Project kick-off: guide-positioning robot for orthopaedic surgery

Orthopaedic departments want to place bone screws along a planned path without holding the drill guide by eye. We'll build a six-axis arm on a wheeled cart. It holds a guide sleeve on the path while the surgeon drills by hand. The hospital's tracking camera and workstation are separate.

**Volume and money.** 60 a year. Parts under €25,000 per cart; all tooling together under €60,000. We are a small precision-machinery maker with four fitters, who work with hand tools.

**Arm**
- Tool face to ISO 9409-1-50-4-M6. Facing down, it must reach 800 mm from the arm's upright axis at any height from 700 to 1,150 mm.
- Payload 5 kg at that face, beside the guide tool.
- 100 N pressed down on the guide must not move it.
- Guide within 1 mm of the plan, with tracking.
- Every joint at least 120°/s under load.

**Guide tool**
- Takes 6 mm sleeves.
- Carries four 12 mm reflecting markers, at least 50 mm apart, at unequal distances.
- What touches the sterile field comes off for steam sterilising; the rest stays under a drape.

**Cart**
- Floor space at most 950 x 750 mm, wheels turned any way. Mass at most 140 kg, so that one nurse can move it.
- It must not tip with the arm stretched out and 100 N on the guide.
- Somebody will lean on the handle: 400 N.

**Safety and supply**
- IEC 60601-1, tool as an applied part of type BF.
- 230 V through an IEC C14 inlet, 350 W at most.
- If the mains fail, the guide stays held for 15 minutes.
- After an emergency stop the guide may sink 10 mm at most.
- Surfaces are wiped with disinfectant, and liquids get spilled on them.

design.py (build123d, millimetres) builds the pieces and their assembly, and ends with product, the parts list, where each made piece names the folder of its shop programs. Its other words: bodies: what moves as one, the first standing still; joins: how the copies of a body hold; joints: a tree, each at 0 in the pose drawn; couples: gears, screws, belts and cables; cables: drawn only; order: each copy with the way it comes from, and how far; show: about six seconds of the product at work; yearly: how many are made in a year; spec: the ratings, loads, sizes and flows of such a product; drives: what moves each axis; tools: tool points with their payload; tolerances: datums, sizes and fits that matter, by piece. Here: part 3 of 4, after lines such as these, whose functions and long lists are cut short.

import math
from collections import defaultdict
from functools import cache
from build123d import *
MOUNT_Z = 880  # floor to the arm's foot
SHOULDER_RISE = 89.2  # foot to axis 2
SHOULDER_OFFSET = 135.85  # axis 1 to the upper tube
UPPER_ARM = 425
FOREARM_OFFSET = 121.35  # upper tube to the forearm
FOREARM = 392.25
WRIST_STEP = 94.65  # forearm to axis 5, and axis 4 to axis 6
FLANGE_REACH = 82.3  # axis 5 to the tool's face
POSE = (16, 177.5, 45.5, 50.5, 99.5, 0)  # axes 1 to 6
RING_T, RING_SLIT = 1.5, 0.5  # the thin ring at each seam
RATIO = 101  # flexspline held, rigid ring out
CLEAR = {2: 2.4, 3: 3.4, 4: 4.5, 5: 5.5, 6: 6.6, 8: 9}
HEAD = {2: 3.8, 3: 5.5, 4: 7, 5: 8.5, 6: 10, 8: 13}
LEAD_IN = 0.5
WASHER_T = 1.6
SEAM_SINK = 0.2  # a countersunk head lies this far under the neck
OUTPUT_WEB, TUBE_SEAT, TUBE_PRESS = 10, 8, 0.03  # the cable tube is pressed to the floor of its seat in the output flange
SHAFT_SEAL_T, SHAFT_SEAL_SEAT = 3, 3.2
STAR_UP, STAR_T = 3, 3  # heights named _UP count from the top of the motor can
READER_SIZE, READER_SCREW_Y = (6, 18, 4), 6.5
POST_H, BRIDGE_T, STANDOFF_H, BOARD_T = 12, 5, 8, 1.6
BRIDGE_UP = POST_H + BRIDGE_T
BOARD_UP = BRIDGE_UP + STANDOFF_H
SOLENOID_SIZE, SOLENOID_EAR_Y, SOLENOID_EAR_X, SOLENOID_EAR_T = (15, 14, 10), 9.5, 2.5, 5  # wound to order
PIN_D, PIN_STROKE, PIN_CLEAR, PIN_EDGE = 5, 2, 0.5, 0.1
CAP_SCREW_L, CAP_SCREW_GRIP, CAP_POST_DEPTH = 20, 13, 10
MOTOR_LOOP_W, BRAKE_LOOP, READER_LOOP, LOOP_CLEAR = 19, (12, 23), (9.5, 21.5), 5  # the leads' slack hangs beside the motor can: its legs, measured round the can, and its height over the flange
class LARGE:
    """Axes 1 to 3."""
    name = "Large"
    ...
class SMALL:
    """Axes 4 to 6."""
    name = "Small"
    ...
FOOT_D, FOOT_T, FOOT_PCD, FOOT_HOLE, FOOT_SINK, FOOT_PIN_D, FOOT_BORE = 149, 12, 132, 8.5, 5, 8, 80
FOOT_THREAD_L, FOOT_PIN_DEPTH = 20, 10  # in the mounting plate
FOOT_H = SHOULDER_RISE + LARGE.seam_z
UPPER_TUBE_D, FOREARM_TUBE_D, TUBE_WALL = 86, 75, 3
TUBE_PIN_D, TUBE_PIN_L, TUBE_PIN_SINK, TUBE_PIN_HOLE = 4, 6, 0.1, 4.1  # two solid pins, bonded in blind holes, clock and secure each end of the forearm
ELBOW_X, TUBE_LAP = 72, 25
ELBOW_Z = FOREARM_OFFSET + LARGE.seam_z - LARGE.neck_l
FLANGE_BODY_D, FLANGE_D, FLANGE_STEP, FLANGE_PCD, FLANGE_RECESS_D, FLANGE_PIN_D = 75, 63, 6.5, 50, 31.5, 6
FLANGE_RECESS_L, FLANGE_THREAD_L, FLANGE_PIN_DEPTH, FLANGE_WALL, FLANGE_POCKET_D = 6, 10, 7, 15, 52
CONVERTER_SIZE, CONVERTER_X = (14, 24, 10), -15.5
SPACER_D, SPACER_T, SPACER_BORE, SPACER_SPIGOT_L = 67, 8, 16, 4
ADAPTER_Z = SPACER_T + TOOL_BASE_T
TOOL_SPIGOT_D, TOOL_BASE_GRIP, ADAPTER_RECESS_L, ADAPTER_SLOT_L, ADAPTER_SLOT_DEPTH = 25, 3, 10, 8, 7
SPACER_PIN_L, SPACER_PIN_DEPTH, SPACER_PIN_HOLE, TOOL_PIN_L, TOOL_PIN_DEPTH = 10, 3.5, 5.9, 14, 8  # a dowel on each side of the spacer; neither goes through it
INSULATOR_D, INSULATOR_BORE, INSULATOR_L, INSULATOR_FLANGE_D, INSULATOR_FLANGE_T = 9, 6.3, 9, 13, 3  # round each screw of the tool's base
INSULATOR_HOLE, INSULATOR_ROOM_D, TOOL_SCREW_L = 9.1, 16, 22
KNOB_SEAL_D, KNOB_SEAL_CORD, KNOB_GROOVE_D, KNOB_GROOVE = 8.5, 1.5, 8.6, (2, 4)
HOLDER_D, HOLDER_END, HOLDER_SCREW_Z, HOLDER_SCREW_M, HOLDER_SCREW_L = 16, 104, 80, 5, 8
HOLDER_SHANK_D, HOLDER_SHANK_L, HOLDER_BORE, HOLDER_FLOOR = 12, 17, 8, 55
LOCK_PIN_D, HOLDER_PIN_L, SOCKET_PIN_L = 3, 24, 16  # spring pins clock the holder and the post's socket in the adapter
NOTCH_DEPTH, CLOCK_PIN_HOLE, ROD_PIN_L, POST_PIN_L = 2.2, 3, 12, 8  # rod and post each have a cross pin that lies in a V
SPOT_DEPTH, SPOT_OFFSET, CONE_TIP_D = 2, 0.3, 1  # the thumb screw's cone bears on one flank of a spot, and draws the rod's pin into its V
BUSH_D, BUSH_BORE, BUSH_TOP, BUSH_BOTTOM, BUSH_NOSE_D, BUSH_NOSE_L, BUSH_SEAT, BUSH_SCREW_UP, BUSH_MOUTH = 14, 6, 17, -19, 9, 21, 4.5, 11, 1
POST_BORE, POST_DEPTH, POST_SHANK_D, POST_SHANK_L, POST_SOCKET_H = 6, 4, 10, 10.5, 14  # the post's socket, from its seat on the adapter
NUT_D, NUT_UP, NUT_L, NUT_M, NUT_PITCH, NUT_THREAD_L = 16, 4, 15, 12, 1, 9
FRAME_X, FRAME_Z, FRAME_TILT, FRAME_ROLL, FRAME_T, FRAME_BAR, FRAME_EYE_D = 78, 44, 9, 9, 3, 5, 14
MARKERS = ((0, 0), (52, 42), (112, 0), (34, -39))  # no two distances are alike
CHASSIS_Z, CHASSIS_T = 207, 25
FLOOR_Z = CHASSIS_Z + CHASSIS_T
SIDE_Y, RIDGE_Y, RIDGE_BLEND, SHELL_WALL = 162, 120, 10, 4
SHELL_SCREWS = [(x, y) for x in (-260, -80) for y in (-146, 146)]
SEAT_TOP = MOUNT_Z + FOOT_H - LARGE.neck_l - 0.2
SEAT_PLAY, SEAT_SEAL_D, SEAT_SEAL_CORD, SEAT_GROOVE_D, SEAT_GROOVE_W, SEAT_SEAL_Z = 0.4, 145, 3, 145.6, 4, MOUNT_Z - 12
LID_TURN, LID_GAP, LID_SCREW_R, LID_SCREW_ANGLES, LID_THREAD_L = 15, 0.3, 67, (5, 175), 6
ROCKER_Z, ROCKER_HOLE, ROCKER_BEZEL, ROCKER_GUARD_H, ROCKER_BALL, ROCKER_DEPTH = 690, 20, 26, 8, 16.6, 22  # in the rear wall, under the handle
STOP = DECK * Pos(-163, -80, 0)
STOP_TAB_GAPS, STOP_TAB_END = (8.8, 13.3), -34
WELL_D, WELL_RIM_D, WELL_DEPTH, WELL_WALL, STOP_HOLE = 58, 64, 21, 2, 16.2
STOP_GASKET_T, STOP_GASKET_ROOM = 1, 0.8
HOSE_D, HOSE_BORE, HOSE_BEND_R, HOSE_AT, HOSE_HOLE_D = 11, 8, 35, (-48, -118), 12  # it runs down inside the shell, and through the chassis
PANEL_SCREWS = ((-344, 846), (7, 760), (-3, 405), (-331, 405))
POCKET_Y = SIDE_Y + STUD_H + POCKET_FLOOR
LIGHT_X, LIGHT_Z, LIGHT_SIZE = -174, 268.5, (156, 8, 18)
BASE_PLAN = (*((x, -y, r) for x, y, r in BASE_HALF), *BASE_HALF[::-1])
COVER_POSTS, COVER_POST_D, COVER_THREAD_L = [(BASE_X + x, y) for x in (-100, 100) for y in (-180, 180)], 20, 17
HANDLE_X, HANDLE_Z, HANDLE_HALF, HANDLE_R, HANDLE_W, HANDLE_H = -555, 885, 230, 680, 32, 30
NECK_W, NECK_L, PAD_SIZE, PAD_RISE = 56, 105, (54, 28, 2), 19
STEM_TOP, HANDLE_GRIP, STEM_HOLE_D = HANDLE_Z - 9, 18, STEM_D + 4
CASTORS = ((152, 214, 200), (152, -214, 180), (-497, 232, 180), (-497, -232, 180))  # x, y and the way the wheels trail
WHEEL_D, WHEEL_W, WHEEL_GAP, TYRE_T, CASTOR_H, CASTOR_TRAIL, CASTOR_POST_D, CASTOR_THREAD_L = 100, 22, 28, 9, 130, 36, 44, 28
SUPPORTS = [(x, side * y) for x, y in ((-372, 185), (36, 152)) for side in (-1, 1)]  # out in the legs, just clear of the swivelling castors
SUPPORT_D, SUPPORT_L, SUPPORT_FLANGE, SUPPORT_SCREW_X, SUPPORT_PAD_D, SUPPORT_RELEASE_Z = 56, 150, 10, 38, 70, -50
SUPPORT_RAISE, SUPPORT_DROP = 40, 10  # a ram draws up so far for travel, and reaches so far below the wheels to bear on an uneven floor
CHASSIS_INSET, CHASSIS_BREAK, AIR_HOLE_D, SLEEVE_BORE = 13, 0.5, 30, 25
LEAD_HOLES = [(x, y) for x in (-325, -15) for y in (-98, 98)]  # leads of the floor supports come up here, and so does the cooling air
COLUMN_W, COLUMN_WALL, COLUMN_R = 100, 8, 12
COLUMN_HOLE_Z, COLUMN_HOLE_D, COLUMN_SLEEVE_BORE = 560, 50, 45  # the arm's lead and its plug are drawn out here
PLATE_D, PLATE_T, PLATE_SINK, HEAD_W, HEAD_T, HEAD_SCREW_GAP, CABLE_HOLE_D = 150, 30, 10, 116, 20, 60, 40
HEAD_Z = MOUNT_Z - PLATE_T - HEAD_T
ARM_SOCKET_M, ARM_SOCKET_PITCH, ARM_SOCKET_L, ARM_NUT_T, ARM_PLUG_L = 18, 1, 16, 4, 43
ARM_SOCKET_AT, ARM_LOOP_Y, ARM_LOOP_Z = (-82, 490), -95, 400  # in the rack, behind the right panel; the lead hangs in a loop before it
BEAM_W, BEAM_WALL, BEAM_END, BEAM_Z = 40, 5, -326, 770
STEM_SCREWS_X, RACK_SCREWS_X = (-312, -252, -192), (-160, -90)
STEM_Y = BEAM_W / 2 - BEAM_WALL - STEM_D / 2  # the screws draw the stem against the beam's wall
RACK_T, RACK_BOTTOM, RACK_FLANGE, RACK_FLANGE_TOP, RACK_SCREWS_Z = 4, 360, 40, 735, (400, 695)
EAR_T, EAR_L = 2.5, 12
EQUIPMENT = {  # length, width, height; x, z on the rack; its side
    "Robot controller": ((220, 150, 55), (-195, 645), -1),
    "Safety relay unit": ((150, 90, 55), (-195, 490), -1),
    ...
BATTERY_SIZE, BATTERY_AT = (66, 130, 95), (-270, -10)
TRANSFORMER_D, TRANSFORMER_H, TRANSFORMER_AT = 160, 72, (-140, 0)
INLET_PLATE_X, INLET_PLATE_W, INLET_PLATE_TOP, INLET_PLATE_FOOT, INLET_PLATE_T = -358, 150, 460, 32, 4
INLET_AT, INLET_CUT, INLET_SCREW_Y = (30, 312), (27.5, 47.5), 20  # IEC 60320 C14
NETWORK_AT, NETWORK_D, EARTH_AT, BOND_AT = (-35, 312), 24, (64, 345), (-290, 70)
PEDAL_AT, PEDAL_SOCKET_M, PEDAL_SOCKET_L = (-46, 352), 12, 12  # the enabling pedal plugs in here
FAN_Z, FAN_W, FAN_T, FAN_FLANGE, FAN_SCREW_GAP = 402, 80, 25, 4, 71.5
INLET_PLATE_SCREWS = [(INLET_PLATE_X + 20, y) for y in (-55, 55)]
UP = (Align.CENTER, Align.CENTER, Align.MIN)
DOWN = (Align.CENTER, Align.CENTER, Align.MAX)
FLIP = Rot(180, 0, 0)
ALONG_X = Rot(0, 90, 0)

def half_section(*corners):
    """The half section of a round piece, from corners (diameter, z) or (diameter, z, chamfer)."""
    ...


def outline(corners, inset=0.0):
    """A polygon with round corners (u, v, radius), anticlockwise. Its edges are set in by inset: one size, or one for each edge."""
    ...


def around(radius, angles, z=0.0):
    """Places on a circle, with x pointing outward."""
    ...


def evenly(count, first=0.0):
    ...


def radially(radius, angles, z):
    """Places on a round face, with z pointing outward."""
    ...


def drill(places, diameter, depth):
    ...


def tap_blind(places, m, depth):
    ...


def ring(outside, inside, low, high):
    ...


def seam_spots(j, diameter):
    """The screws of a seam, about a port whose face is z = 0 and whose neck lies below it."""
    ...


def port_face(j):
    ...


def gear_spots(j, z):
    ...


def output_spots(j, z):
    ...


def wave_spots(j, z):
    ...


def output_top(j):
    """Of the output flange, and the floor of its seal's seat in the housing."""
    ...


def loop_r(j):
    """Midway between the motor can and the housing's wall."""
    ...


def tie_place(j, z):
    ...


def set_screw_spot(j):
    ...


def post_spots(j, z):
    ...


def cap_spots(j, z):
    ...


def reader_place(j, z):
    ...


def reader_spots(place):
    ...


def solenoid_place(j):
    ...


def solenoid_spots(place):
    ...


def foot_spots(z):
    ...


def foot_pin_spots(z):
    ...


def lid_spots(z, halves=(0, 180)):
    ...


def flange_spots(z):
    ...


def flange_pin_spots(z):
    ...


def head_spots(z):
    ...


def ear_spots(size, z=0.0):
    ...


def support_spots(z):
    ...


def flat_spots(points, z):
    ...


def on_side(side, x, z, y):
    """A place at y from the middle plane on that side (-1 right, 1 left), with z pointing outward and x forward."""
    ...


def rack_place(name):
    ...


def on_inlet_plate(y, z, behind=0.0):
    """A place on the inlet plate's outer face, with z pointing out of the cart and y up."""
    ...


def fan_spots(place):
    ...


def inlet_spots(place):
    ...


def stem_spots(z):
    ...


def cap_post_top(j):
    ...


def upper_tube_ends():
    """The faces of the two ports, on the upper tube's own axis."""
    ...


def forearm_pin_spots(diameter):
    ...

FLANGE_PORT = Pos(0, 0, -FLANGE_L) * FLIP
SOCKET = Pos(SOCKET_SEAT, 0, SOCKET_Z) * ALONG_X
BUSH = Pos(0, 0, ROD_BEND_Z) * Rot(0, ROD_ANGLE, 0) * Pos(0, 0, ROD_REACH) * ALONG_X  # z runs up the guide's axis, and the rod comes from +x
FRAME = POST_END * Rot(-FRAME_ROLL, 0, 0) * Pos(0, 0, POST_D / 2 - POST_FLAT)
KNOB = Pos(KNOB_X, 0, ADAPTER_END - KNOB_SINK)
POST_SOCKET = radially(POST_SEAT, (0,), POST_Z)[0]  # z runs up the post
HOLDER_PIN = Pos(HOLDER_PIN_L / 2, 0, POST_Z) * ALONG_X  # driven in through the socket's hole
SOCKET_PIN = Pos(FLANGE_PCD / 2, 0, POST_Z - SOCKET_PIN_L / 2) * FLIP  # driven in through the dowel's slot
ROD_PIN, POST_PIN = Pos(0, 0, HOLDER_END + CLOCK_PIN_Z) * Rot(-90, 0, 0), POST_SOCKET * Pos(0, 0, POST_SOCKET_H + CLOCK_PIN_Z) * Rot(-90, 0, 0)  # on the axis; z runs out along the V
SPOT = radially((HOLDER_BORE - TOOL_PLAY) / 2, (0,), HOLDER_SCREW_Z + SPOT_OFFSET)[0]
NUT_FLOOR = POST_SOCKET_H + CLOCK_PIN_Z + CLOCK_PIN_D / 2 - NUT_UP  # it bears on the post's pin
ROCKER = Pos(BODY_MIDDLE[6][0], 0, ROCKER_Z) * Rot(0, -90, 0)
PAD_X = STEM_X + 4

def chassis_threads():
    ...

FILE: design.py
def battery_spots(z):
    return [Pos(*BATTERY_AT, z) * spot for spot in ear_spots(BATTERY_SIZE)]


def air_spots(z):
    return flat_spots(LEAD_HOLES + [(0, 0)], z)


def make_chassis_plate():
    """The edges of its outline and air holes are broken, on both faces: hands reach under it, and the powder would run thin on them."""
    with BuildPart() as part:
        extrude(Plane.XY.offset(CHASSIS_Z) * outline(BASE_PLAN, CHASSIS_INSET), CHASSIS_T)
        drill(air_spots(FLOOR_Z), AIR_HOLE_D, CHASSIS_T)
        chamfer(part.faces().filter_by(Axis.Z).edges(), CHASSIS_BREAK)
        drill(flat_spots(COVER_POSTS, FLOOR_Z), 8, CHASSIS_T)
        drill([Pos(*HOSE_AT, FLOOR_Z)], HOSE_HOLE_D, CHASSIS_T)
        tap_blind(chassis_threads(), 6, 12)
        tap_blind(battery_spots(FLOOR_Z), 3, 8)
        tap_blind([Pos(*BOND_AT, FLOOR_Z)], 4, 9)
        tap_blind([spot * FLIP for spot in support_spots(CHASSIS_Z)], 6, 12)
        drill([Pos(*TRANSFORMER_AT, FLOOR_Z)], 8, CHASSIS_T)
    return part.part


def make_castor_post():
    with BuildPart() as part:
        revolve(half_section((0, 0), (CASTOR_POST_D, 0, 3), (CASTOR_POST_D, CHASSIS_Z - CASTOR_H), (0, CHASSIS_Z - CASTOR_H)), Axis.Z)
        tap_blind([FLIP], 12, CASTOR_THREAD_L)
    return part.part


def rack_flange_spots(out=0.0):
    return [Pos(-COLUMN_W / 2 - out, 2, z) * Rot(0, -90, 0) for z in RACK_SCREWS_Z]


COLUMN_HOLE = on_side(-1, 0, COLUMN_HOLE_Z, COLUMN_W / 2)
ARM_SOCKET = on_side(-1, *ARM_SOCKET_AT, BEAM_W / 2 + RACK_T)


def make_column():
    with BuildPart() as part:
        with BuildSketch(Plane.XY.offset(FLOOR_Z)):
            RectangleRounded(COLUMN_W, COLUMN_W, COLUMN_R)
            RectangleRounded(COLUMN_W - 2 * COLUMN_WALL, COLUMN_W - 2 * COLUMN_WALL, COLUMN_R - COLUMN_WALL, mode=Mode.SUBTRACT)
        extrude(amount=HEAD_Z - FLOOR_Z)
        drill([COLUMN_HOLE], COLUMN_HOLE_D, COLUMN_WALL)
        drill(rack_flange_spots(), 5, COLUMN_WALL)
    return part.part


def make_head_plate():
    with BuildPart() as part:
        with BuildSketch():
            RectangleRounded(HEAD_W, HEAD_W, 20)
        extrude(amount=HEAD_T)
        drill([Pos(0, 0, HEAD_T)], CABLE_HOLE_D, HEAD_T)
        drill(head_spots(HEAD_T), 8, HEAD_T)
    return part.part


def make_beam():
    with BuildPart() as part:
        with BuildSketch(Plane((BEAM_END, 0, BEAM_Z), x_dir=(0, 1, 0), z_dir=(1, 0, 0))):
            RectangleRounded(BEAM_W, BEAM_W, BEAM_WALL + 2)
            RectangleRounded(BEAM_W - 2 * BEAM_WALL, BEAM_W - 2 * BEAM_WALL, 2, mode=Mode.SUBTRACT)
        extrude(amount=-COLUMN_W / 2 - BEAM_END)
        drill([on_side(1, x, BEAM_Z, BEAM_W / 2) for x in STEM_SCREWS_X], CLEAR[8], BEAM_WALL)
        drill([on_side(-1, x, BEAM_Z, BEAM_W / 2) for x in RACK_SCREWS_X], 5, BEAM_WALL)
    return part.part


def make_mounting_plate():
    """Its top has the foot's four M8 on a 132 circle and its two pins of 8; an O-ring in its rim seals the seat collar."""
    low, under, over = MOUNT_Z - PLATE_T, SEAT_SEAL_Z - SEAT_GROOVE_W / 2, SEAT_SEAL_Z + SEAT_GROOVE_W / 2
    with BuildPart() as part:
        revolve(half_section((CABLE_HOLE_D, low), (PLATE_D, low, 1), (PLATE_D, under), (SEAT_GROOVE_D, under), (SEAT_GROOVE_D, over), (PLATE_D, over), (PLATE_D, MOUNT_Z, 1), (CABLE_HOLE_D, MOUNT_Z)), Axis.Z)
        drill(head_spots(MOUNT_Z), CLEAR[8], PLATE_T)
        drill(head_spots(MOUNT_Z), HEAD[8] + 2, PLATE_SINK)
        tap_blind(foot_spots(MOUNT_Z), 8, FOOT_THREAD_L)
        drill(foot_pin_spots(MOUNT_Z), FOOT_PIN_D, FOOT_PIN_DEPTH)
    return part.part


def bent_angle(corner, first, second, thickness):
    """The section of a sheet with one square bend: its outer corner, and the ends of its two legs."""
    corner, first, second = Vector(*corner), Vector(*first), Vector(*second)
    a, b = (first - corner).normalized() * thickness, (second - corner).normalized() * thickness
    section = Face(Wire.make_polygon([corner, first, first + b, corner + a + b, second + a, second]))
    section = section.fillet_2d(2 * thickness, [section.vertices().sort_by_distance(corner)[0]])
    return section.fillet_2d(thickness, [section.vertices().sort_by_distance(corner + a + b)[0]])


def make_rack():
    """The sheet that carries supplies and controller, between column and beam."""
    front, face, top = -COLUMN_W / 2, -BEAM_W / 2 - RACK_T, BEAM_Z + BEAM_W / 2
    with BuildPart() as part:
        extrude(bent_angle((front, face, RACK_BOTTOM), (BEAM_END, face, RACK_BOTTOM), (front, face + RACK_FLANGE, RACK_BOTTOM), RACK_T), top - RACK_BOTTOM, dir=(0, 0, 1))
        with Locations((front, 0, RACK_FLANGE_TOP)):
            Box(60, 100, 100, align=UP, mode=Mode.SUBTRACT)
        drill(rack_flange_spots(RACK_T), 6, RACK_T)
        drill([on_side(-1, x, BEAM_Z, -face) for x in RACK_SCREWS_X], 6, RACK_T)
        drill([ARM_SOCKET], ARM_SOCKET_M + 0.2, RACK_T)
        drill([rack_place(name) * spot for name, (size, _, _) in EQUIPMENT.items() for spot in ear_spots(size)], 3, RACK_T)
    return part.part


def make_inlet_plate():
    t, y = INLET_PLATE_T, -INLET_PLATE_W / 2
    with BuildPart() as part:
        extrude(bent_angle((INLET_PLATE_X, y, FLOOR_Z), (INLET_PLATE_X, y, INLET_PLATE_TOP), (INLET_PLATE_X + INLET_PLATE_FOOT, y, FLOOR_Z), t), INLET_PLATE_W, dir=(0, 1, 0))
        with BuildSketch(Plane(on_inlet_plate(*INLET_AT))):
            RectangleRounded(*INLET_CUT, 2)
        with BuildSketch(Plane(on_inlet_plate(0, FAN_Z))):
            for row in range(-4, 5):
                with Locations((0, 8 * row)):
                    SlotOverall(round(2 * math.sqrt((FAN_W / 2 - 2) ** 2 - (8 * row) ** 2)), 5)
        extrude(amount=-t, mode=Mode.SUBTRACT)
        drill([on_inlet_plate(*NETWORK_AT)], NETWORK_D + 0.2, t)
        drill([on_inlet_plate(*PEDAL_AT)], PEDAL_SOCKET_M, t)
        drill(inlet_spots(on_inlet_plate(*INLET_AT)), 3, t)
        drill([on_inlet_plate(*EARTH_AT)], 4, t)
        drill(fan_spots(on_inlet_plate(0, FAN_Z)), CLEAR[4], t)
        drill(flat_spots(INLET_PLATE_SCREWS, FLOOR_Z + t), 7, t)
    return part.part


# ================================================================ the cart's bought units
AXLE = Pos(CASTOR_TRAIL, 0, WHEEL_D / 2 - CASTOR_H) * Rot(90, 0, 0)


def make_castor_stem():
    with BuildPart() as part:
        revolve(half_section((0, 25), (12, 25, 1), (12, 0), (44, 0), (44, -6), (16, -6), (16, -45), (0, -45)), Axis.Z)
    return part.part


def make_castor_hood():
    with BuildPart() as part:
        with Locations((0, 0, -6)):
            Cylinder(25, 20, align=DOWN)
        with BuildSketch(Plane.XZ):
            with Locations((CASTOR_TRAIL, WHEEL_D / 2 - CASTOR_H)):
                Circle(WHEEL_D / 2 - 3)
            with Locations((0, -20)):
                Rectangle(40, 10)
            make_hull()
        extrude(amount=WHEEL_GAP / 2 - 0.5, both=True)
        with Locations(Pos(CASTOR_TRAIL + 42, 0, -44) * Rot(0, 12, 0)):
            Box(46, WHEEL_GAP - 4, 7)  # the brake's pedal, drawn as part of the hood
        drill([Pos(0, 0, 0)], 16.1, 45.2)
        with Locations(AXLE):
            Cylinder(5.05, WHEEL_GAP, mode=Mode.SUBTRACT)
    return part.part


def make_castor_wheels():
    hub, inner, outer = WHEEL_D - 2 * TYRE_T, WHEEL_GAP / 2, WHEEL_GAP / 2 + WHEEL_W
    half = ((0, outer), (24, outer, 1), (24, outer - 2), (hub - 10, outer - 2), (hub - 8, outer), (hub, outer), (hub, inner), (10, inner))
    with BuildPart() as part:
        revolve(half_section(*half, *((c[0], -c[1], *c[2:]) for c in half[::-1])), Axis.Z)
    return part.part


def make_castor_tyre():
    with BuildPart() as part:
        add(ring(WHEEL_D, WHEEL_D - 2 * TYRE_T, -WHEEL_W / 2, WHEEL_W / 2))
        fillet(part.edges().filter_by(GeomType.CIRCLE).group_by(SortBy.RADIUS)[-1], 5)
    return part.part


def make_floor_support():
    """A spanner on the hexagon at its side winds the ram up without power."""
    with BuildPart() as part:
        Cylinder(SUPPORT_D / 2, SUPPORT_L, align=DOWN)
        chamfer(part.edges().sort_by(Axis.Z)[0], 3)
        with BuildSketch():
            SlotCenterToCenter(2 * SUPPORT_SCREW_X, 22)
        extrude(amount=-SUPPORT_FLANGE)
        with BuildSketch(Plane(on_side(1, 0, SUPPORT_RELEASE_Z, 0))):
            RegularPolygon(5, 6, major_radius=False)
        extrude(amount=SUPPORT_D / 2 + 8)
        drill([Pos(x, 0, 0) for x in (-SUPPORT_SCREW_X, SUPPORT_SCREW_X)], CLEAR[6], SUPPORT_FLANGE)
        drill([Pos(0, 0, -SUPPORT_L) * FLIP], 30.1, 50 + SUPPORT_RAISE)
    return part.part


def make_support_ram():
    top = CHASSIS_Z - SUPPORT_L + 50
    with BuildPart() as part:
        revolve(half_section((0, 0), (SUPPORT_PAD_D, 0, 1), (SUPPORT_PAD_D, 14, 5), (30, 14), (30, top), (0, top)), Axis.Z)
    return part.part


def cased_unit(size):
    """A unit in a sheet case on its mounting feet, with vents; all terminals are drawn as one row along the lid"""
    length, width, height = size
    with BuildPart() as part:
        Box(length, width, height - 6, align=UP)
        Box(length + 2 * EAR_L, width, EAR_T, align=UP)
        with Locations((0, 0, height - 6)):
            Box(length - 16, 14, 6, align=UP)
            with GridLocations(10, width / 2 + 4, int(length / 10) - 2, 2):
                Box(4, width / 2 - 24, 2, mode=Mode.SUBTRACT)
        drill(ear_spots(size, EAR_T), CLEAR[3], EAR_T)
    return part.part


def make_transformer():
    """A toroid with a potted middle."""
    with BuildPart() as part:
        add(ring(TRANSFORMER_D, CLEAR[8], 0, TRANSFORMER_H))
        fillet(part.edges().filter_by(GeomType.CIRCLE).group_by(SortBy.RADIUS)[-1], 16)
        drill([Pos(0, 0, TRANSFORMER_H)], 40, 6)
    return part.part

def make_mains_inlet():
    """IEC 60320 C14 with fuse drawer and switch."""
    with BuildPart() as part:
        with BuildSketch():
            RectangleRounded(31, 51.5, 2)
            SlotCenterToCenter(2 * INLET_SCREW_Y, 10)
        extrude(amount=3)
        with BuildSketch():
            RectangleRounded(INLET_CUT[0] - 0.4, INLET_CUT[1] - 0.4, 2.3)
        extrude(amount=-24)
        with BuildSketch(Plane.XY.offset(3)):
            Polygon((-12.3, -21.8), (12.3, -21.8), (12.3, -10.2), (7.3, -5.2), (-7.3, -5.2), (-12.3, -10.2), align=None)
        extrude(amount=-16.5, mode=Mode.SUBTRACT)
        with Locations((-7, -15.5, -14), (7, -15.5, -14), (0, -11.5, -14)):
            Box(2, 4, 15.5, align=UP)
        with Locations((0, 14, 3)):
            Box(18, 12, 4)  # rocker
        drill(inlet_spots(Pos(0, 0, 3)), CLEAR[3], 3)
        with Locations(*inlet_spots(Pos(0, 0, 3))):
            Cone(0, 1.12 * 3, 1.12 * 3, align=DOWN, mode=Mode.SUBTRACT)
    return part.part


def make_network_socket():
    """A round RJ45 feed-through that snaps into the sheet."""
    with BuildPart() as part:
        revolve(half_section((0, 3), (30, 3, 1), (30, 0), (NETWORK_D, 0), (NETWORK_D, -26, 1), (0, -26)), Axis.Z)
        with Locations((0, 0, 3)):
            Box(12, 9, 14, align=DOWN, mode=Mode.SUBTRACT)
        add(ring(NETWORK_D + 1.2, NETWORK_D - 1, -INLET_PLATE_T - 1, -INLET_PLATE_T))
    return part.part


def make_pedal_socket():
    """Of the enabling pedal's push-pull connector; it screws into the inlet plate."""
    with BuildPart() as part:
        revolve(half_section((0, -PEDAL_SOCKET_L), (PEDAL_SOCKET_M, -PEDAL_SOCKET_L, LEAD_IN), (PEDAL_SOCKET_M, 0), (16, 0), (16, 2, LEAD_IN), (9, 2), (9, -8), (0, -8)), Axis.Z)
    return part.part


def make_fan():
    """A duct between two flanges; frame and rotor are drawn as one"""
    with BuildPart() as part:
        with BuildSketch():
            RectangleRounded(FAN_W, FAN_W, 5)
            Circle(FAN_W / 2 - 2, mode=Mode.SUBTRACT)
            Circle(16)
        extrude(amount=-FAN_T)
        add(ring(2 * FAN_W, FAN_W - 1, FAN_FLANGE - FAN_T, -FAN_FLANGE), mode=Mode.SUBTRACT)
        with Locations(*[spot * Rot(40, 0, 0) for spot in around(27, evenly(7), -FAN_T / 2)]):
            Box(24, 16, 1.2)
        drill(fan_spots(Pos(0, 0, 0)), 4.3, FAN_T)
    return part.part


def make_earth_terminal():
    """A ring terminal."""
    with BuildPart() as part:
        with BuildSketch():
            SlotCenterPoint((0, -5), (0, 0), 8)
            Circle(2.15, mode=Mode.SUBTRACT)
        extrude(amount=1)
    return part.part


def make_arm_socket():
    """Of the push-pull connector at the end of the arm's lead."""
    with BuildPart() as part:
        revolve(half_section((0, -ARM_SOCKET_L), (ARM_SOCKET_M, -ARM_SOCKET_L, LEAD_IN), (ARM_SOCKET_M, 0), (22, 0), (22, 2, LEAD_IN), (15, 2), (15, -12), (0, -12)), Axis.Z)
    return part.part


def make_arm_socket_nut():
    with BuildPart() as part:
        with BuildSketch(Plane.XY.offset(-RACK_T)):
            RegularPolygon(11, 6, major_radius=False)
            Circle(ARM_SOCKET_M / 2, mode=Mode.SUBTRACT)
        extrude(amount=-ARM_NUT_T)
    return part.part


def make_arm_plug():
    with BuildPart() as part:
        revolve(half_section((0, -12), (14.9, -12, LEAD_IN), (14.9, 2), (18, 2), (18, ARM_PLUG_L - 8, 1), (14, ARM_PLUG_L - 8), (14, ARM_PLUG_L, 1), (0, ARM_PLUG_L)), Axis.Z)
    return part.part


def make_rocker_body():
    """Snaps into the shell's wall, and its collar stands higher than the rocker. Its terminals are drawn as part of the body"""
    body = ROCKER_HOLE - 0.3
    with BuildPart() as part:
        revolve(half_section((0, -ROCKER_DEPTH), (body, -ROCKER_DEPTH, 1), (body, -SHELL_WALL - 6), (ROCKER_HOLE + 1, -SHELL_WALL - 0.1), (body, -SHELL_WALL - 0.1), (body, 0),
                             (ROCKER_BEZEL, 0), (ROCKER_BEZEL, ROCKER_GUARD_H, 1), (ROCKER_HOLE + 1, ROCKER_GUARD_H), (ROCKER_HOLE + 1, 2), (0, 2)), Axis.Z)
        Sphere(ROCKER_BALL / 2 + 0.2, mode=Mode.SUBTRACT)
    return part.part


def make_rocker():
    with BuildPart() as part:
        Sphere(ROCKER_BALL / 2)
        split(bisect_by=Plane.XY.offset(4), keep=Keep.BOTTOM)
    return part.part


def lead_sleeve(hole, bore, length):
    """Lines a lead hole of the chassis or the column."""
    outside = hole + 0.8
    with BuildPart() as part:
        revolve(half_section((bore, -length), (outside, -length, 1), (outside, 0), (outside + 5, 0), (outside + 5, 2), (bore, 2, 1)), Axis.Z)
    return part.part


def make_light_bar():
    with BuildPart() as part:
        with BuildSketch():
            SlotOverall(*LIGHT_SIZE[:2])
        extrude(amount=LIGHT_SIZE[2])
        fillet(part.edges().group_by(Axis.Z)[-1], 2)
    return part.part


def make_stop_body():
    with BuildPart() as part:
        revolve(half_section((13.4, 5), (20, 5, 1), (20, 0), (16, 0), (16, -9.5), (0, -9.5), (0, 0), (13.4, 0)), Axis.Z)
    return part.part


def make_stop_head():
    with BuildPart() as part:
        revolve(half_section((0, 4.2), (13.1, 4.2), (13.1, 13), (30, 13, 1), (30, 27), (0, 27)), Axis.Z)
        fillet(part.edges().filter_by(GeomType.CIRCLE).sort_by(Axis.Z)[-1], 6)
    return part.part


def make_stop_gasket():
    """Drawn at its free thickness."""
    squeeze = (STOP_GASKET_T - STOP_GASKET_ROOM) / 2
    return ring(20, 16, -squeeze, STOP_GASKET_ROOM + squeeze)


def make_stop_nut():
    return ring(20, 16, -WELL_WALL - 4, -WELL_WALL)


def make_stop_contacts():
    with BuildPart() as part:
        with Locations((0, 0, -9.5)):
            Box(20, 20, 6, align=DOWN)
            Box(17.3, 17.8, 18.5, align=DOWN)
            with GridLocations(*STOP_TAB_GAPS, 2, 2):
                Box(2.8, 0.5, -9.5 - STOP_TAB_END, align=DOWN)  # solder tabs
    return part.part


# ================================================================ where the copies stand, and the order in which they go together
AXIS_1 = Pos(0, 0, MOUNT_Z + SHOULDER_RISE) * Rot(0, 0, POSE[0] - 90)
AXIS_2 = AXIS_1 * Pos(SHOULDER_OFFSET, 0, 0) * ALONG_X * Rot(0, 0, POSE[1])
AXIS_3 = AXIS_2 * Pos(UPPER_ARM, 0, 0) * Rot(0, 0, 180)
ELBOW = AXIS_3 * Pos(0, 0, -FOREARM_OFFSET) * Rot(0, 0, POSE[2])
AXIS_4 = ELBOW * Pos(FOREARM, 0, 0) * Rot(0, 180, 0)
AXIS_5 = AXIS_4 * Pos(0, 0, -WRIST_STEP) * Rot(0, 0, POSE[3]) * Rot(0, -90, 0)
AXIS_6 = AXIS_5 * Pos(0, 0, -WRIST_STEP) * Rot(0, 0, POSE[4]) * Rot(0, -90, 0)
TOOL = AXIS_6 * Pos(0, 0, -FLANGE_REACH) * Rot(0, 0, POSE[5]) * Rot(0, 180, 0)
AXES = {  # size, frame, the link that carries the housing, the link on the output, and the port that the output enters
    "base": (LARGE, AXIS_1, "shoulder link", "cart", Pos(0, 0, MOUNT_Z + FOOT_H)),
    "shoulder": (LARGE, AXIS_2, "upper arm", "shoulder link", AXIS_1 * port_face(LARGE)),
    "elbow": (LARGE, AXIS_3, "upper arm", "forearm", ELBOW * Pos(0, 0, ELBOW_Z + LARGE.neck_l)),
    "wrist 1": (SMALL, AXIS_4, "forearm", "wrist 1 link", AXIS_5 * port_face(SMALL)),
    "wrist 2": (SMALL, AXIS_5, "wrist 1 link", "wrist 2 link", AXIS_6 * port_face(SMALL)),
    "wrist 3": (SMALL, AXIS_6, "wrist 2 link", "tool", TOOL * FLANGE_PORT),
}
BEARINGS = {(40, 52, 7): "6808", (25, 32, 4): "6705", (25, 37, 7): "6805", (17, 26, 5): "6803", (10, 19, 5): "6800"}
WORLD, X, Y, Z = Location(), Vector(1, 0, 0), Vector(0, 1, 0), Vector(0, 0, 1)
PLACES, BODIES, JOINS, JOINTS, COUPLES, DRIVES, ORDER = defaultdict(list), defaultdict(list, cart=[]), [], [], [], [], []


def xyz(vector):
    return [round(value, 4) for value in vector]


def heading(frame, way):
    return xyz(Plane(frame).from_local_coords(way) - frame.position)


def fit(piece, body, *places):
    """Puts copies of a piece on a body, and gives their names."""
    names = [f"{piece}-{len(PLACES[piece]) + k + 1}" for k in range(len(places))]
    PLACES[piece] += places
    BODIES[body] += names
    return names


def join(how, these, that):
    JOINS.extend([this, that[0], how] for this in these)


def put(copies, way, travel, frame=WORLD):
    return [{"put": copies, "from": heading(frame, way), "travel": travel}]


def group(name, first, *steps):
    """The step that builds a group aside."""
    return [{"group": name, "steps": [{"put": first}] + sum(steps, [])}]


def stretched_on(copies):
    return [{"put": copies, "in_place": "opened"}]


def screws(m, length, body, spots, kind="Screw", travel=None):
    """Fits screws, and gives their steps: one for all that point the same way. Thread lock screws come coated; all others but the thumb screws get a drop of it."""
    steps = {}
    for name, spot in zip(fit(f"{kind} M{m}x{length}", body, *spots), spots):
        way = heading(spot, Z)
        steps.setdefault(tuple(way), {"put": [], "from": way, "travel": travel or length + 2})["put"].append(name)
    return list(steps.values())


def washed_screws(length, spots, *path):
    """M6 screws on washers. Both come along the path, given from their place outward."""
    copies = fit("Washer M6", "cart", *spots), fit(f"Screw M6x{length}", "cart", *[spot * Pos(0, 0, WASHER_T) for spot in spots])
    return [{"put": names, "path": [xyz(move) for move in path]} for names in copies]


def bearing(size, place, inner_body, outer_body):
    return fit(f"Bearing {BEARINGS[size]} inner ring", inner_body, place), fit(f"Bearing {BEARINGS[size]} outer ring", outer_body, place)


def joint(name, kind, on, moves, frame, **more):
    JOINTS.append({"name": name, "type": kind, "on": on, "moves": moves, "at": xyz(frame.position), "axis": heading(frame, Z), **more})


def joint_module(name):
    """Fits all that one housing holds, and gives the steps that build it aside."""
    j, frame, link, output, port = AXES[name]
    turned, spinner, top = port * Pos(0, 0, -j.seam_z), f"{name} rotor", frame * Pos(0, 0, j.can_top)

    def own(piece, body=link, place=frame):
        return fit(f"{j.name} {piece}", body, place)

    def within(spots):
        return [frame * spot for spot in spots]

    def down(copies, travel=110):
        return put(copies, Z, travel, frame)

    def up(copies, travel=60):
        return put(copies, -Z, travel, frame)

    case, shaft, magnets = own("housing"), own("motor shaft", spinner), own("motor rotor", spinner, frame * Pos(0, 0, j.stack_z))
    front = bearing(j.front_bearing, frame * Pos(0, 0, j.front_z), spinner, link)
    rear = bearing(j.rear_bearing, frame * Pos(0, 0, j.rear_z), spinner, link)
    can, spring = own("motor can"), own("wave spring", link, frame * Pos(0, 0, j.rear_z + j.rear_bearing[2]))
    stack, coils = (own(piece, link, frame * Pos(0, 0, j.stack_z)) for piece in ("motor stator", "motor windings"))
    flex, rigid, wave = own("flexspline"), own("rigid ring", output, turned), own("wave generator", spinner)
    flange, tube = own("output flange", output, turned), own("cable tube", output, turned)
    seal = own("output seal", link, frame * Pos(0, 0, output_top(j) - j.seal_t))
    lip = own("shaft seal", spinner, frame * Pos(0, 0, j.nose_z + SHAFT_SEAL_SEAT - SHAFT_SEAL_T))
    slip, star = (own(piece, spinner, top * Pos(0, 0, STAR_UP)) for piece in ("slip ring", "star wheel"))
    low_clip, high_clip = (own("circlip", spinner, top * Pos(0, 0, z)) for z in (STAR_UP - j.clip_t, STAR_UP + STAR_T))
    fast_ring, slow_ring = own("motor encoder ring", spinner, top * Pos(0, 0, STAR_UP + STAR_T + j.clip_t)), own("output encoder ring", output, top * Pos(0, 0, BRIDGE_UP))
    drive_board, tie = own("drive board", link, top * Pos(0, 0, BOARD_UP)), own("cable tie", link, top * tie_place(j, BOARD_UP))
    magnet_place = frame * solenoid_place(j)
    pin_place = magnet_place * Pos(0, 0, SOLENOID_SIZE[2] / 2) * ALONG_X
    magnet, pin = fit("Brake solenoid", link, magnet_place), fit("Brake pin", f"{name} brake pin", pin_place)
    plate, steady = own("bridge", link, top * Pos(0, 0, POST_H)), bearing(j.tube_bearing, top * Pos(0, 0, POST_H), output, link)
    low_head = fit("Motor encoder head", link, top * reader_place(j, POST_H - READER_SIZE[2]))
    high_head = fit("Output encoder head", link, top * reader_place(j, BRIDGE_UP))

    for how, these, that in (("glue", magnets, shaft), ("glue", stack, can), ("glue", steady[1], plate), ("glue", front[1], case), ("press", front[0] + rear[0] + slip + fast_ring + lip, shaft),
                             ("press", star, slip), ("press", tube, flange), ("press", seal, case), ("snap", low_clip + high_clip, shaft), ("tie", tie, drive_board)):
        join(how, these, that)
    carried = output in ("cart", "shoulder link")  # axes 1 and 2 ride on their own outputs
    joint(name, "hinge", *((output, link) if carried else (link, output)), frame, range=[-360, 360])
    joint(spinner, "hinge", link, spinner, frame)
    joint(f"{name} brake", "slide", link, f"{name} brake pin", pin_place, range=[-PIN_STROKE, 0])
    COUPLES.append({"follows": spinner, "drive": name, "ratio": -RATIO if carried else RATIO, "between": wave + rigid, "unit": True})
    DRIVES.append({"joint": name, "by": stack + magnets, "rated": j.rated, "peak": j.peak, "speed": 180, "brake": True})
    # The spring's 1.2 N throws the pin its whole stroke in 2.8 ms. At full speed a gap between two claws passes in 1.3 ms or more: the pin is then 0.4 in, past its own edge and the claw's.
    # 850 ampere-turns across 2 mm pull it back with 2 N; the motor first turns the claw off the pin.
    DRIVES.append({"joint": f"{name} brake", "by": magnet + pin, "rated": 1.2, "peak": 2, "speed": 700})

    return group(
        name, case,
        group(spinner, shaft, up(lip, 10), down(magnets, 60), up(sum(front, [])), down(sum(rear, []), 40)), down([f"@{spinner}"]),
        group(f"{name} stator", can, up(spring), up(stack + coils)), down([f"@{name} stator"]),
        down(fit(f"{j.name} cap post", link, *within(cap_spots(j, j.web_z + j.can_flange_t)))),
        down(low_clip, 50), down(slip, 50), down(star, 50), down(high_clip, 50), down(fast_ring, 50),  # pressed before the reducer goes in, with an anvil on the shaft's nose: no bearing takes the force
        up(flex + rigid + wave),
        screws(j.gear_m, j.gear_screw_l, link, [spot * FLIP for spot in within(gear_spots(j, j.seat_z - j.gear_ring_t))], "Thread lock screw", travel=60),
        screws(j.gear_m, j.gear_screw_l, spinner, [spot * FLIP for spot in within(wave_spots(j, j.nose_z - j.wave_hub_t))], "Thread lock screw"),
        up(seal, 20), group(f"{name} output", flange, down(tube, 20)), up([f"@{name} output"], 130),
        screws(j.gear_m, j.output_screw_l, output, [turned * spot * FLIP for spot in output_spots(j, j.output_z - OUTPUT_WEB)], "Thread lock screw"),
        down(magnet + pin, 50), screws(2, 10, link, solenoid_spots(magnet_place * Pos(0, 0, SOLENOID_EAR_T))),
        down(fit("Bridge post", link, *within(post_spots(j, j.can_top))), 50),
        group(f"{name} bridge", plate, down(sum(steady, []), 10), up(low_head, 10), down(high_head, 10), screws(2, 10, link, reader_spots(top * reader_place(j, BRIDGE_UP + 2)))),
        down([f"@{name} bridge"], 50), down(slow_ring, 40), screws(2, 3, output, [top * Pos(0, 0, BRIDGE_UP) * set_screw_spot(j)], "Set screw"),
        down(fit("Board standoff", link, *within(post_spots(j, j.can_top + BRIDGE_UP))), 40),
        group(f"{name} board", drive_board, [{"put": tie, "in_place": "tied"}]), down([f"@{name} board"], 40),  # plugged in while held over the joint; the tie is drawn tight once the bus cable lies in it
        screws(3, 6, link, within(post_spots(j, j.can_top + BOARD_UP + BOARD_T))))


def close_seam(j, link, port, cover=None, boxed_in=False):
    """The radial screws, the thin ring, and the rubber band or collar over the screws."""
    steps, ring_place = screws(j.seam_m, j.seam_screw_l, link, [port * spot for spot in seam_spots(j, j.neck_d - 2 * SEAM_SINK)], "Countersunk screw"), port * Pos(0, 0, -j.neck_l)
    for step in steps:
        way = Vector(step["from"])
        if boxed_in and way.Y > 0.8:  # a screw that faces the forearm comes from above
            del step["from"], step["travel"]
            step["path"] = [xyz(way * 30), xyz(Z * 150)]
    return steps + stretched_on(fit(f"{j.name} seam ring", link, ring_place)) + stretched_on(fit(cover, link, port) if cover else fit(f"{j.name} seam band", link, ring_place * Pos(0, 0, RING_T)))


def close_caps(*names):
    """Once both bus cables are plugged in."""
    steps = []
    for name in names:
        j, frame, link, _, _ = AXES[name]
        lid, foam = fit(f"{j.name} cap", link, frame), fit(f"{j.name} cap seal", link, frame)
        join("glue", foam, lid)
        steps += group(f"{name} cap", lid, put(foam, -Z, 10, frame)) + put([f"@{name} cap"], Z, 50, frame)
        steps += screws(j.cap_m, CAP_SCREW_L, link, [frame * spot for spot in cap_spots(j, cap_post_top(j) + CAP_SCREW_GRIP)], travel=45)
    return steps


def fit_frame():
    chassis, column = fit("Chassis plate", "cart", WORLD), fit("Column", "cart", WORLD)
    posts = fit("Castor post", "cart", *[Pos(x, y, CASTOR_H) for x, y, _ in CASTORS])
    head, beam = fit("Head plate", "cart", Pos(0, 0, HEAD_Z)), fit("Beam", "cart", WORLD)
    join("weld", posts + column, chassis)
    join("weld", head + beam, column)
    steps = [{"put": chassis}] + put(posts, -Z, 20) + put(column, Z, 20) + put(head, Z, 20) + put(beam, -X, 20)
    for k, (x, y) in enumerate(SUPPORTS, 1):
        name = f"floor support {k}"
        unit = fit("Floor support", "cart", Pos(x, y, CHASSIS_Z) * Rot(0, 0, 180 * (y < 0))) + fit("Support ram", name, Pos(x, y, 0))
        steps += put(unit, -Z, CHASSIS_Z + 10)
        joint(name, "slide", "cart", name, Pos(x, y, 0), range=[-SUPPORT_DROP, SUPPORT_RAISE])
        DRIVES.append({"joint": name, "by": unit, "rated": 1500, "peak": 2000, "speed": 5})
    steps += screws(6, 20, "cart", [spot * FLIP for spot in support_spots(CHASSIS_Z - SUPPORT_FLANGE)])
    for k, (x, y, trail) in enumerate(CASTORS, 1):
        place, hood, wheels = Pos(x, y, CASTOR_H) * Rot(0, 0, trail), f"castor {k}", f"wheels {k}"
        tyres = [place * AXLE * Pos(0, 0, side * (WHEEL_GAP + WHEEL_W) / 2) for side in (-1, 1)]
        steps += put(fit("Castor stem", "cart", place) + fit("Castor hood", hood, place) + fit("Castor wheels", wheels, place * AXLE) + fit("Castor tyre", wheels, *tyres), -Z, 30)
        joint(hood, "hinge", "cart", hood, place)
        joint(wheels, "hinge", hood, wheels, place * AXLE)
    sleeves, lining = fit("Lead sleeve", "cart", *flat_spots(LEAD_HOLES, FLOOR_Z)), fit("Column sleeve", "cart", COLUMN_HOLE)
    join("press", sleeves, chassis)
    join("press", lining, column)
    return steps + put(sleeves, Z, 30) + put(lining, -Y, 15)


EARTH = on_inlet_plate(*EARTH_AT, INLET_PLATE_T) * Rot(0, 180, 0)
CHASSIS_EARTH = Pos(*BOND_AT, FLOOR_Z) * Rot(0, 0, -90)  # on a spot that is masked before coating


def fit_equipment():
    steps = put(fit("Isolating transformer", "cart", Pos(*TRANSFORMER_AT, FLOOR_Z)), Z, 80)
    steps += [{"put": fit("Screw M8x80", "cart", Pos(*TRANSFORMER_AT, FLOOR_Z + TRANSFORMER_H - 6)), "path": [[0, 0, 90], [0, 300, 0]]}]
    steps += put(fit("Earth terminal", "cart", CHASSIS_EARTH), Z, 10) + screws(4, 6, "cart", [CHASSIS_EARTH * Pos(0, 0, 1)])
    steps += put(fit("Battery", "cart", Pos(*BATTERY_AT, FLOOR_Z)), Z, 80) + screws(3, 8, "cart", battery_spots(FLOOR_Z + EAR_T), "Thread lock screw")
    steps += put(fit("Rack", "cart", WORLD), -Y, 80)
    steps += screws(5, 10, "cart", rack_flange_spots(RACK_T) + [on_side(-1, x, BEAM_Z, BEAM_W / 2 + RACK_T) for x in RACK_SCREWS_X])
    steps += put(fit("Arm socket", "cart", ARM_SOCKET), -Y, 20) + put(fit("Arm socket nut", "cart", ARM_SOCKET), Y, 20)
    for name, (size, _, _) in EQUIPMENT.items():
        place = rack_place(name)
        steps += put(fit(name, "cart", place), Z, 60, place) + screws(3, 6, "cart", [place * spot for spot in ear_spots(size, EAR_T)], "Thread lock screw")
    plate, socket = fit("Inlet plate", "cart", WORLD), fit("Network socket", "cart", on_inlet_plate(*NETWORK_AT))
    join("snap", socket, plate)
    nut_spots = [spot * FLIP for spot in fan_spots(on_inlet_plate(0, FAN_Z, INLET_PLATE_T + FAN_FLANGE))]
    nuts = [{"put": fit("Nut M4", "cart", spot), "path": [[6, 0, 0], [0, math.copysign(20, spot.position.Y), 0]]} for spot in nut_spots]
    steps += group("inlet", plate, put(socket, -X, 30),
                   put(fit("Mains inlet", "cart", on_inlet_plate(*INLET_AT)), -X, 30), screws(3, 6, "cart", inlet_spots(on_inlet_plate(*INLET_AT, -3)), "Countersunk screw"),
                   put(fit("Fan", "cart", on_inlet_plate(0, FAN_Z, INLET_PLATE_T)), X, 30), screws(4, 12, "cart", fan_spots(on_inlet_plate(0, FAN_Z)), "Thread lock screw"), nuts,
                   put(fit("Earth terminal", "cart", EARTH), X, 10), screws(4, 6, "cart", [EARTH * Pos(0, 0, 1)]),
                   put(fit("Pedal socket", "cart", on_inlet_plate(*PEDAL_AT)), -X, 20))
    return steps + put(["@inlet"], -X, 60) + screws(6, 12, "cart", flat_spots(INLET_PLATE_SCREWS, FLOOR_Z + INLET_PLATE_T))


STOP_FLOOR = STOP * Pos(0, 0, -WELL_DEPTH)
STOP_SEAT = STOP_FLOOR * Pos(0, 0, STOP_GASKET_ROOM)


def fit_covers():
    cover, posts = fit("Base cover", "cart", WORLD), fit("Cover post", "cart", *flat_spots(COVER_POSTS, FLOOR_Z))
    shell, well = fit("Body shell", "cart", WORLD), fit("Stop well", "cart", STOP)
    studs = {side: fit("Panel stud", "cart", *[on_side(side, x, z, SIDE_Y) for x, z in PANEL_SCREWS]) for side in (-1, 1)}
    lights = {side: fit("Light bar", "cart", on_side(side, LIGHT_X, LIGHT_Z, SIDE_Y)) for side in (-1, 1)}
    button, hose = fit("Stop button body", "cart", STOP_SEAT) + fit("Stop button head", "stop button", STOP_SEAT), fit("Drain hose", "cart", WORLD)
    switch = fit("Rocker body", "cart", ROCKER) + fit("Rocker", "rocker", ROCKER)
    join("snap", switch[:1], shell)
    joint("rocker", "hinge", "cart", "rocker", ROCKER * Rot(90, 0, 0), range=[-10, 10], holds_by=switch)  # it springs back to the middle
    join("glue", posts, cover)
    join("press", hose, well)
    join("glue", well + studs[-1] + studs[1] + lights[-1] + lights[1], shell)
    joint("stop button", "slide", "cart", "stop button", STOP_SEAT, range=[-4, 0], holds_by=button)
    steps = group("base cover", cover, put(posts, -Z, 60)) + put(["@base cover"], Z, 700) + washed_screws(40, [spot * FLIP for spot in flat_spots(COVER_POSTS, CHASSIS_Z)], -45 * Z)
    steps += group("stop", well, put(fit("Stop button gasket", "cart", STOP_FLOOR), Z, 30, STOP), put(button, Z, 40, STOP),
                   put(fit("Stop button nut", "cart", STOP_FLOOR), -Z, 15, STOP), put(fit("Stop button contacts", "cart", STOP_SEAT), -Z, 10, STOP))
    steps += group("shell", shell, put(["@stop"], Z, 70, STOP), put(switch, -X, 30), *[put(studs[side] + lights[side], Y * side, 15) for side in (-1, 1)])
    steps += put(["@shell"], Z, 650)
    for side in (-1, 1):
        steps += washed_screws(16, flat_spots([(x, y) for x, y in SHELL_SCREWS if y * side > 0], FLOOR_Z + SHELL_WALL), 150 * Z, 60 * side * Y)
    steps += [{"put": hose, "in_place": "threaded"}]
    aside = Pos(0, STEM_Y, 0)
    stem, handle, pad = fit("Handle stem", "cart", aside), fit("Handle", "cart", aside), fit("Handle pad", "cart", aside * Pos(PAD_X, 0, HANDLE_Z + PAD_RISE))
    join("glue", pad + stem, handle)  # epoxy in the socket carries the torque of steering; the screws carry the bending
    steps += group("handle", stem, put(handle, Z, 40), screws(6, 30, "cart", [aside * spot for spot in stem_spots(STEM_TOP + HANDLE_GRIP)]), put(pad, Z, 10))
    return steps + put(["@handle"], -X, 280) + screws(8, 20, "cart", [on_side(1, x, BEAM_Z, BEAM_W / 2) for x in STEM_SCREWS_X])


def fit_panels():
    """The arm's lead is drawn out of the column and plugged in through the right hatch; then both hatches are shut."""
    steps = put(fit("Arm plug", "cart", ARM_SOCKET), -Y, 20)
    for side, name in ((-1, "Right panel"), (1, "Left panel")):
        steps += put(fit(name, "cart", WORLD), Y * side, 30)
        steps += screws(5, 12, "cart", [on_side(side, x, z, POCKET_Y) for x, z in PANEL_SCREWS], "Button screw")
    return steps


def fit_foot():
    plate, pins = fit("Mounting plate", "cart", WORLD), fit("Dowel 8x20", "cart", *foot_pin_spots(MOUNT_Z - FOOT_PIN_DEPTH))
    seal, collar = fit("Seat seal", "cart", Pos(0, 0, SEAT_SEAL_Z)), fit("Seat collar", "cart", WORLD)
    join("press", pins, plate)  # m6 in H7, on the floor of their holes; drawn at the nominal size
    join("glue", collar, ["Body shell-1"])
    return (group("mount", plate, stretched_on(seal), put(pins, Z, 15)) + put(["@mount"], Z, 60) + screws(8, 35, "cart", head_spots(MOUNT_Z - PLATE_SINK)) + put(collar, Z, 130)
            + put(fit("Foot", "cart", Pos(0, 0, MOUNT_Z)), Z, 40) + screws(8, 25, "cart", foot_spots(MOUNT_Z + FOOT_T - FOOT_SINK)))


def fit_lids():
    """Each half slides in under the base joint, and drops into the collar."""
    steps = []
    for turn in (0, 180):
        steps += [{"put": fit("Seat lid", "cart", Rot(0, 0, turn)), "path": [[0, 0, SEAT_TOP - MOUNT_Z - FOOT_T + 0.3], heading(Rot(0, 0, LID_TURN + turn), 300 * Y)]}]
    return steps + screws(3, 10, "cart", lid_spots(SEAT_TOP - SEAM_SINK), "Countersunk screw")


def fit_arm():
    """On the bench, from the base joint outward; then it is lowered onto its foot, and its lead down the column. Axis 2 enters a port with its output; the others come with their ports first."""
    port = AXES["shoulder"][4]
    steps = joint_module("base") + [{"put": ["@base"]}]
    steps += joint_module("shoulder") + put(["@shoulder"], Z, 30, port) + close_seam(LARGE, "shoulder link", port)

    low, high = (frame * port_face(LARGE) for frame in (AXIS_2, AXIS_3))
    tube, ends = fit("Upper tube", "upper arm", low * upper_tube_ends()[0].inverse()), fit("Upper tube end", "upper arm", low, high)
    join("glue", ends, tube)
    steps += group("upper tube", tube, put(ends[:1], -Z, 20, low), put(ends[1:], -Z, 20, high))
    steps += put(["@upper tube"], Z, 30, low) + close_seam(LARGE, "upper arm", low, "Collar") + close_caps("base", "shoulder")
    steps += joint_module("elbow") + put(["@elbow"], -Z, 30, high) + close_seam(LARGE, "upper arm", high, "Collar")

    port, wrist_port = AXES["elbow"][4], AXIS_4 * port_face(SMALL)
    elbow, tube = fit("Elbow", "forearm", ELBOW), fit("Forearm tube", "forearm", ELBOW * Pos(ELBOW_X, 0, 0) * ALONG_X)
    end = fit("Forearm tube end", "forearm", wrist_port)
    spots = [ELBOW * Pos(ELBOW_X, 0, 0) * ALONG_X * spot for spot in forearm_pin_spots(FOREARM_TUBE_D - 2 * TUBE_PIN_SINK)]
    pins = fit(f"Dowel {TUBE_PIN_D}x{TUBE_PIN_L}", "forearm", *[spot * Pos(0, 0, -TUBE_PIN_L) for spot in spots])
    join("glue", elbow + end + pins, tube)  # the pins go in while the epoxy is wet, and it is wiped flush over them
    steps += group("forearm", elbow, put(tube, X, 30, ELBOW), put(end, X, 30, ELBOW), *[put([pin], Z, 10, spot) for pin, spot in zip(pins, spots)])
    steps += put(["@forearm"], -Z, 30, port) + close_seam(LARGE, "forearm", port)

    for name in ("wrist 1", "wrist 2", "wrist 3"):
        j, frame, link, _, _ = AXES[name]
        port = frame * port_face(j)
        steps += joint_module(name) + put([f"@{name}"], -Z, 25, port) + close_seam(j, link, port, boxed_in=name == "wrist 3")

    port = AXES["wrist 3"][4]
    flange, converter = fit("Tool flange", "tool", TOOL), fit("Tool converter", "tool", TOOL * Pos(CONVERTER_X, 0, -FLANGE_WALL))
    join("glue", converter, flange)
    steps += group("flange", flange, put(fit("Tool socket", "tool", TOOL * SOCKET), X, 15, TOOL), put(converter, -Z, 30, TOOL))
    steps += put(["@flange"], Z, 25, TOOL) + close_seam(SMALL, "tool", port) + close_caps("elbow", "wrist 1", "wrist 2", "wrist 3")
    return [{"group": "arm", "steps": steps}] + put(["@arm"], Z, 30) + close_seam(LARGE, "cart", AXES["base"][4])

def fit_tool():
    def own(piece, place=WORLD):
        return fit(piece, "tool", TOOL * place)

    spacer, base, adapter, holder, socket = own("Spacer ring"), own("Tool base"), own("Tool adapter"), own("Rod holder"), own("Post socket", POST_SOCKET)
    rod, bush, post, frame, nut = own("Guide rod"), own("Guide bush", BUSH), own("Marker post"), own("Marker frame", FRAME), own("Post nut", POST_SOCKET * Pos(0, 0, NUT_UP))
    flange_pin, pin = (own(f"Dowel {FLANGE_PIN_D}x{length}", flange_pin_spots(z)[0]) for length, z in ((SPACER_PIN_L, SPACER_PIN_DEPTH - SPACER_PIN_L), (TOOL_PIN_L, ADAPTER_Z - TOOL_PIN_DEPTH)))
    insulators = [TOOL * spot for spot in flange_spots(SPACER_T + TOOL_BASE_GRIP)]
    holder_pin, socket_pin = own(f"Spring pin {LOCK_PIN_D}x{HOLDER_PIN_L}", HOLDER_PIN), own(f"Spring pin {LOCK_PIN_D}x{SOCKET_PIN_L}", SOCKET_PIN)
    rod_pin, post_pin = (own(f"Oversize dowel {CLOCK_PIN_HOLE}x{length}", place * Pos(0, 0, 0.3 - bore / 2)) for length, place, bore in ((ROD_PIN_L, ROD_PIN, HOLDER_BORE), (POST_PIN_L, POST_PIN, POST_BORE)))
    for these, that in ((flange_pin, spacer), (pin, base), (rod_pin, rod), (post_pin, post), (holder + socket + holder_pin + socket_pin, adapter)):
        join("press", these, that)
    join("braze", bush, rod)  # both pairs are brazed with nickel in a vacuum furnace, and hardened as one
    join("braze", frame, post)
    steps = group("spacer", spacer, put(flange_pin, -Z, 10, TOOL)) + put(["@spacer"], Z, 20, TOOL) + group("tool base", base, put(pin, Z, 25, TOOL)) + put(["@tool base"], Z, 20, TOOL)
    steps += put(fit("Insulating bush", "tool", *insulators), Z, 25, TOOL) + screws(6, TOOL_SCREW_L, "tool", [spot * Pos(0, 0, INSULATOR_FLANGE_T) for spot in insulators], "Button screw", travel=30)
    steps += group("adapter", adapter, put(holder, Z, 25, TOOL), put(holder_pin, X, 50, TOOL), put(socket, X, 15, TOOL), put(socket_pin, -Z, 30, TOOL)) + put(["@adapter"], Z, 20, TOOL)
    steps += group("knob", own("Tool knob", KNOB), stretched_on(own("Knob seal", KNOB * Pos(0, 0, sum(KNOB_GROOVE) / 2)))) + put(["@knob"], Z, 45, TOOL)
    steps += group("guide", rod, put(bush, -X, 10, TOOL * BUSH), put(rod_pin, Y, 15, TOOL), screws(3, 6, "tool", [TOOL * BUSH * radially(BUSH_BORE / 2 + 6, (180,), BUSH_SCREW_UP)[0]], "Thumb screw"))
    steps += put(["@guide"], Z, 55, TOOL) + screws(HOLDER_SCREW_M, HOLDER_SCREW_L, "tool", [TOOL * SPOT * Pos(SPOT_OFFSET, 0, SPOT_OFFSET - SPOT_DEPTH + CONE_TIP_D / 2 + HOLDER_SCREW_L)], "Cone point thumb screw")
    markers = fit("Marker", "tool", *[TOOL * FRAME * spot for spot in flat_spots(MARKERS, FRAME_T)])
    under_nut = [{**put(post_pin, Y, 12, TOOL)[0], "aside": {nut[0]: heading(TOOL, (NUT_FLOOR + 1) * X)}}]
    steps += group("marker", post, put(frame, Z, 10, TOOL * FRAME), put(markers, Z, 10, TOOL * FRAME), put(nut, -X, 35, TOOL), under_nut)
    return steps + put(["@marker"], X, 25, TOOL)


ORDER += fit_frame() + fit_equipment() + fit_covers() + fit_foot() + fit_arm() + fit_lids() + fit_panels() + fit_tool()


# ================================================================ cables
def cable(d, colour, *points, bend=4):
    """Straight from point to point (body, frame, x, y, z), with a bend of so many diameters at each corner where there is room."""
    spots, last, through = [(frame * Pos(*at)).position for _, frame, *at in points], len(points) - 1, []
    for k, (spot, (body, *_)) in enumerate(zip(spots, points)):
        before, after = spot - spots[k - 1] if k else spots[1] - spot, spots[k + 1] - spot if k < last else spot - spots[k - 1]
        room = min(before.length * (0.97 if k == 1 else 0.49), after.length * (0.97 if k == last - 1 else 0.49))
        leg = min(bend * d * math.tan(math.radians(before.get_angle(after)) / 2), room)
        ends = [(spot - before.normalized() * leg, before), (spot + after.normalized() * leg, after)] if leg > 0.1 else [(spot, after)]
        through += [[body, xyz(at), xyz(way.normalized())] for at, way in ends]
    return {"d": d, "finish": f"{colour} plastic", "through": through}


def centre_way(name):
    """From a board's middle plugs, through the tie, and down the cable tube toward the output."""
    j, frame, link, output, _ = AXES[name]
    z = j.can_top + BOARD_UP + BOARD_T + j.plug_up
    return [(link, frame * Rot(0, 0, j.board_turn), j.plug_r, 0, z), (link, frame, 0, 0, z), (output, frame, 0, 0, j.seam_z + j.spigot_l)]


def port_way(name):
    """From a board's outer plug down beside the motor, and out of the port."""
    j, frame, link, _, _ = AXES[name]
    z = j.can_top + BOARD_UP + BOARD_T + j.plug_up
    return [(link, frame, j.notch_x - 1, 0, z), (link, frame, j.riser_x, 0, z), (link, frame, j.riser_x, 0, 0), (link, frame, j.port_x + j.spigot_l / 2, 0, 0)]


def service_loop(j, out, back, spread=0.0):
    """A lead's slack: down beside the motor can, and up again. Out and back are an angle and a height over the can; spread nests one wire round another."""
    low = j.web_z + j.can_flange_t + LOOP_CLEAR - j.can_top - spread
    legs = ((out[0], spread, out[1]), (out[0], spread, low), (back[0], -spread, low), (back[0], -spread, back[1]))
    return [(Rot(0, 0, angle) * Pos(loop_r(j), aside, z)).position for angle, aside, z in legs]
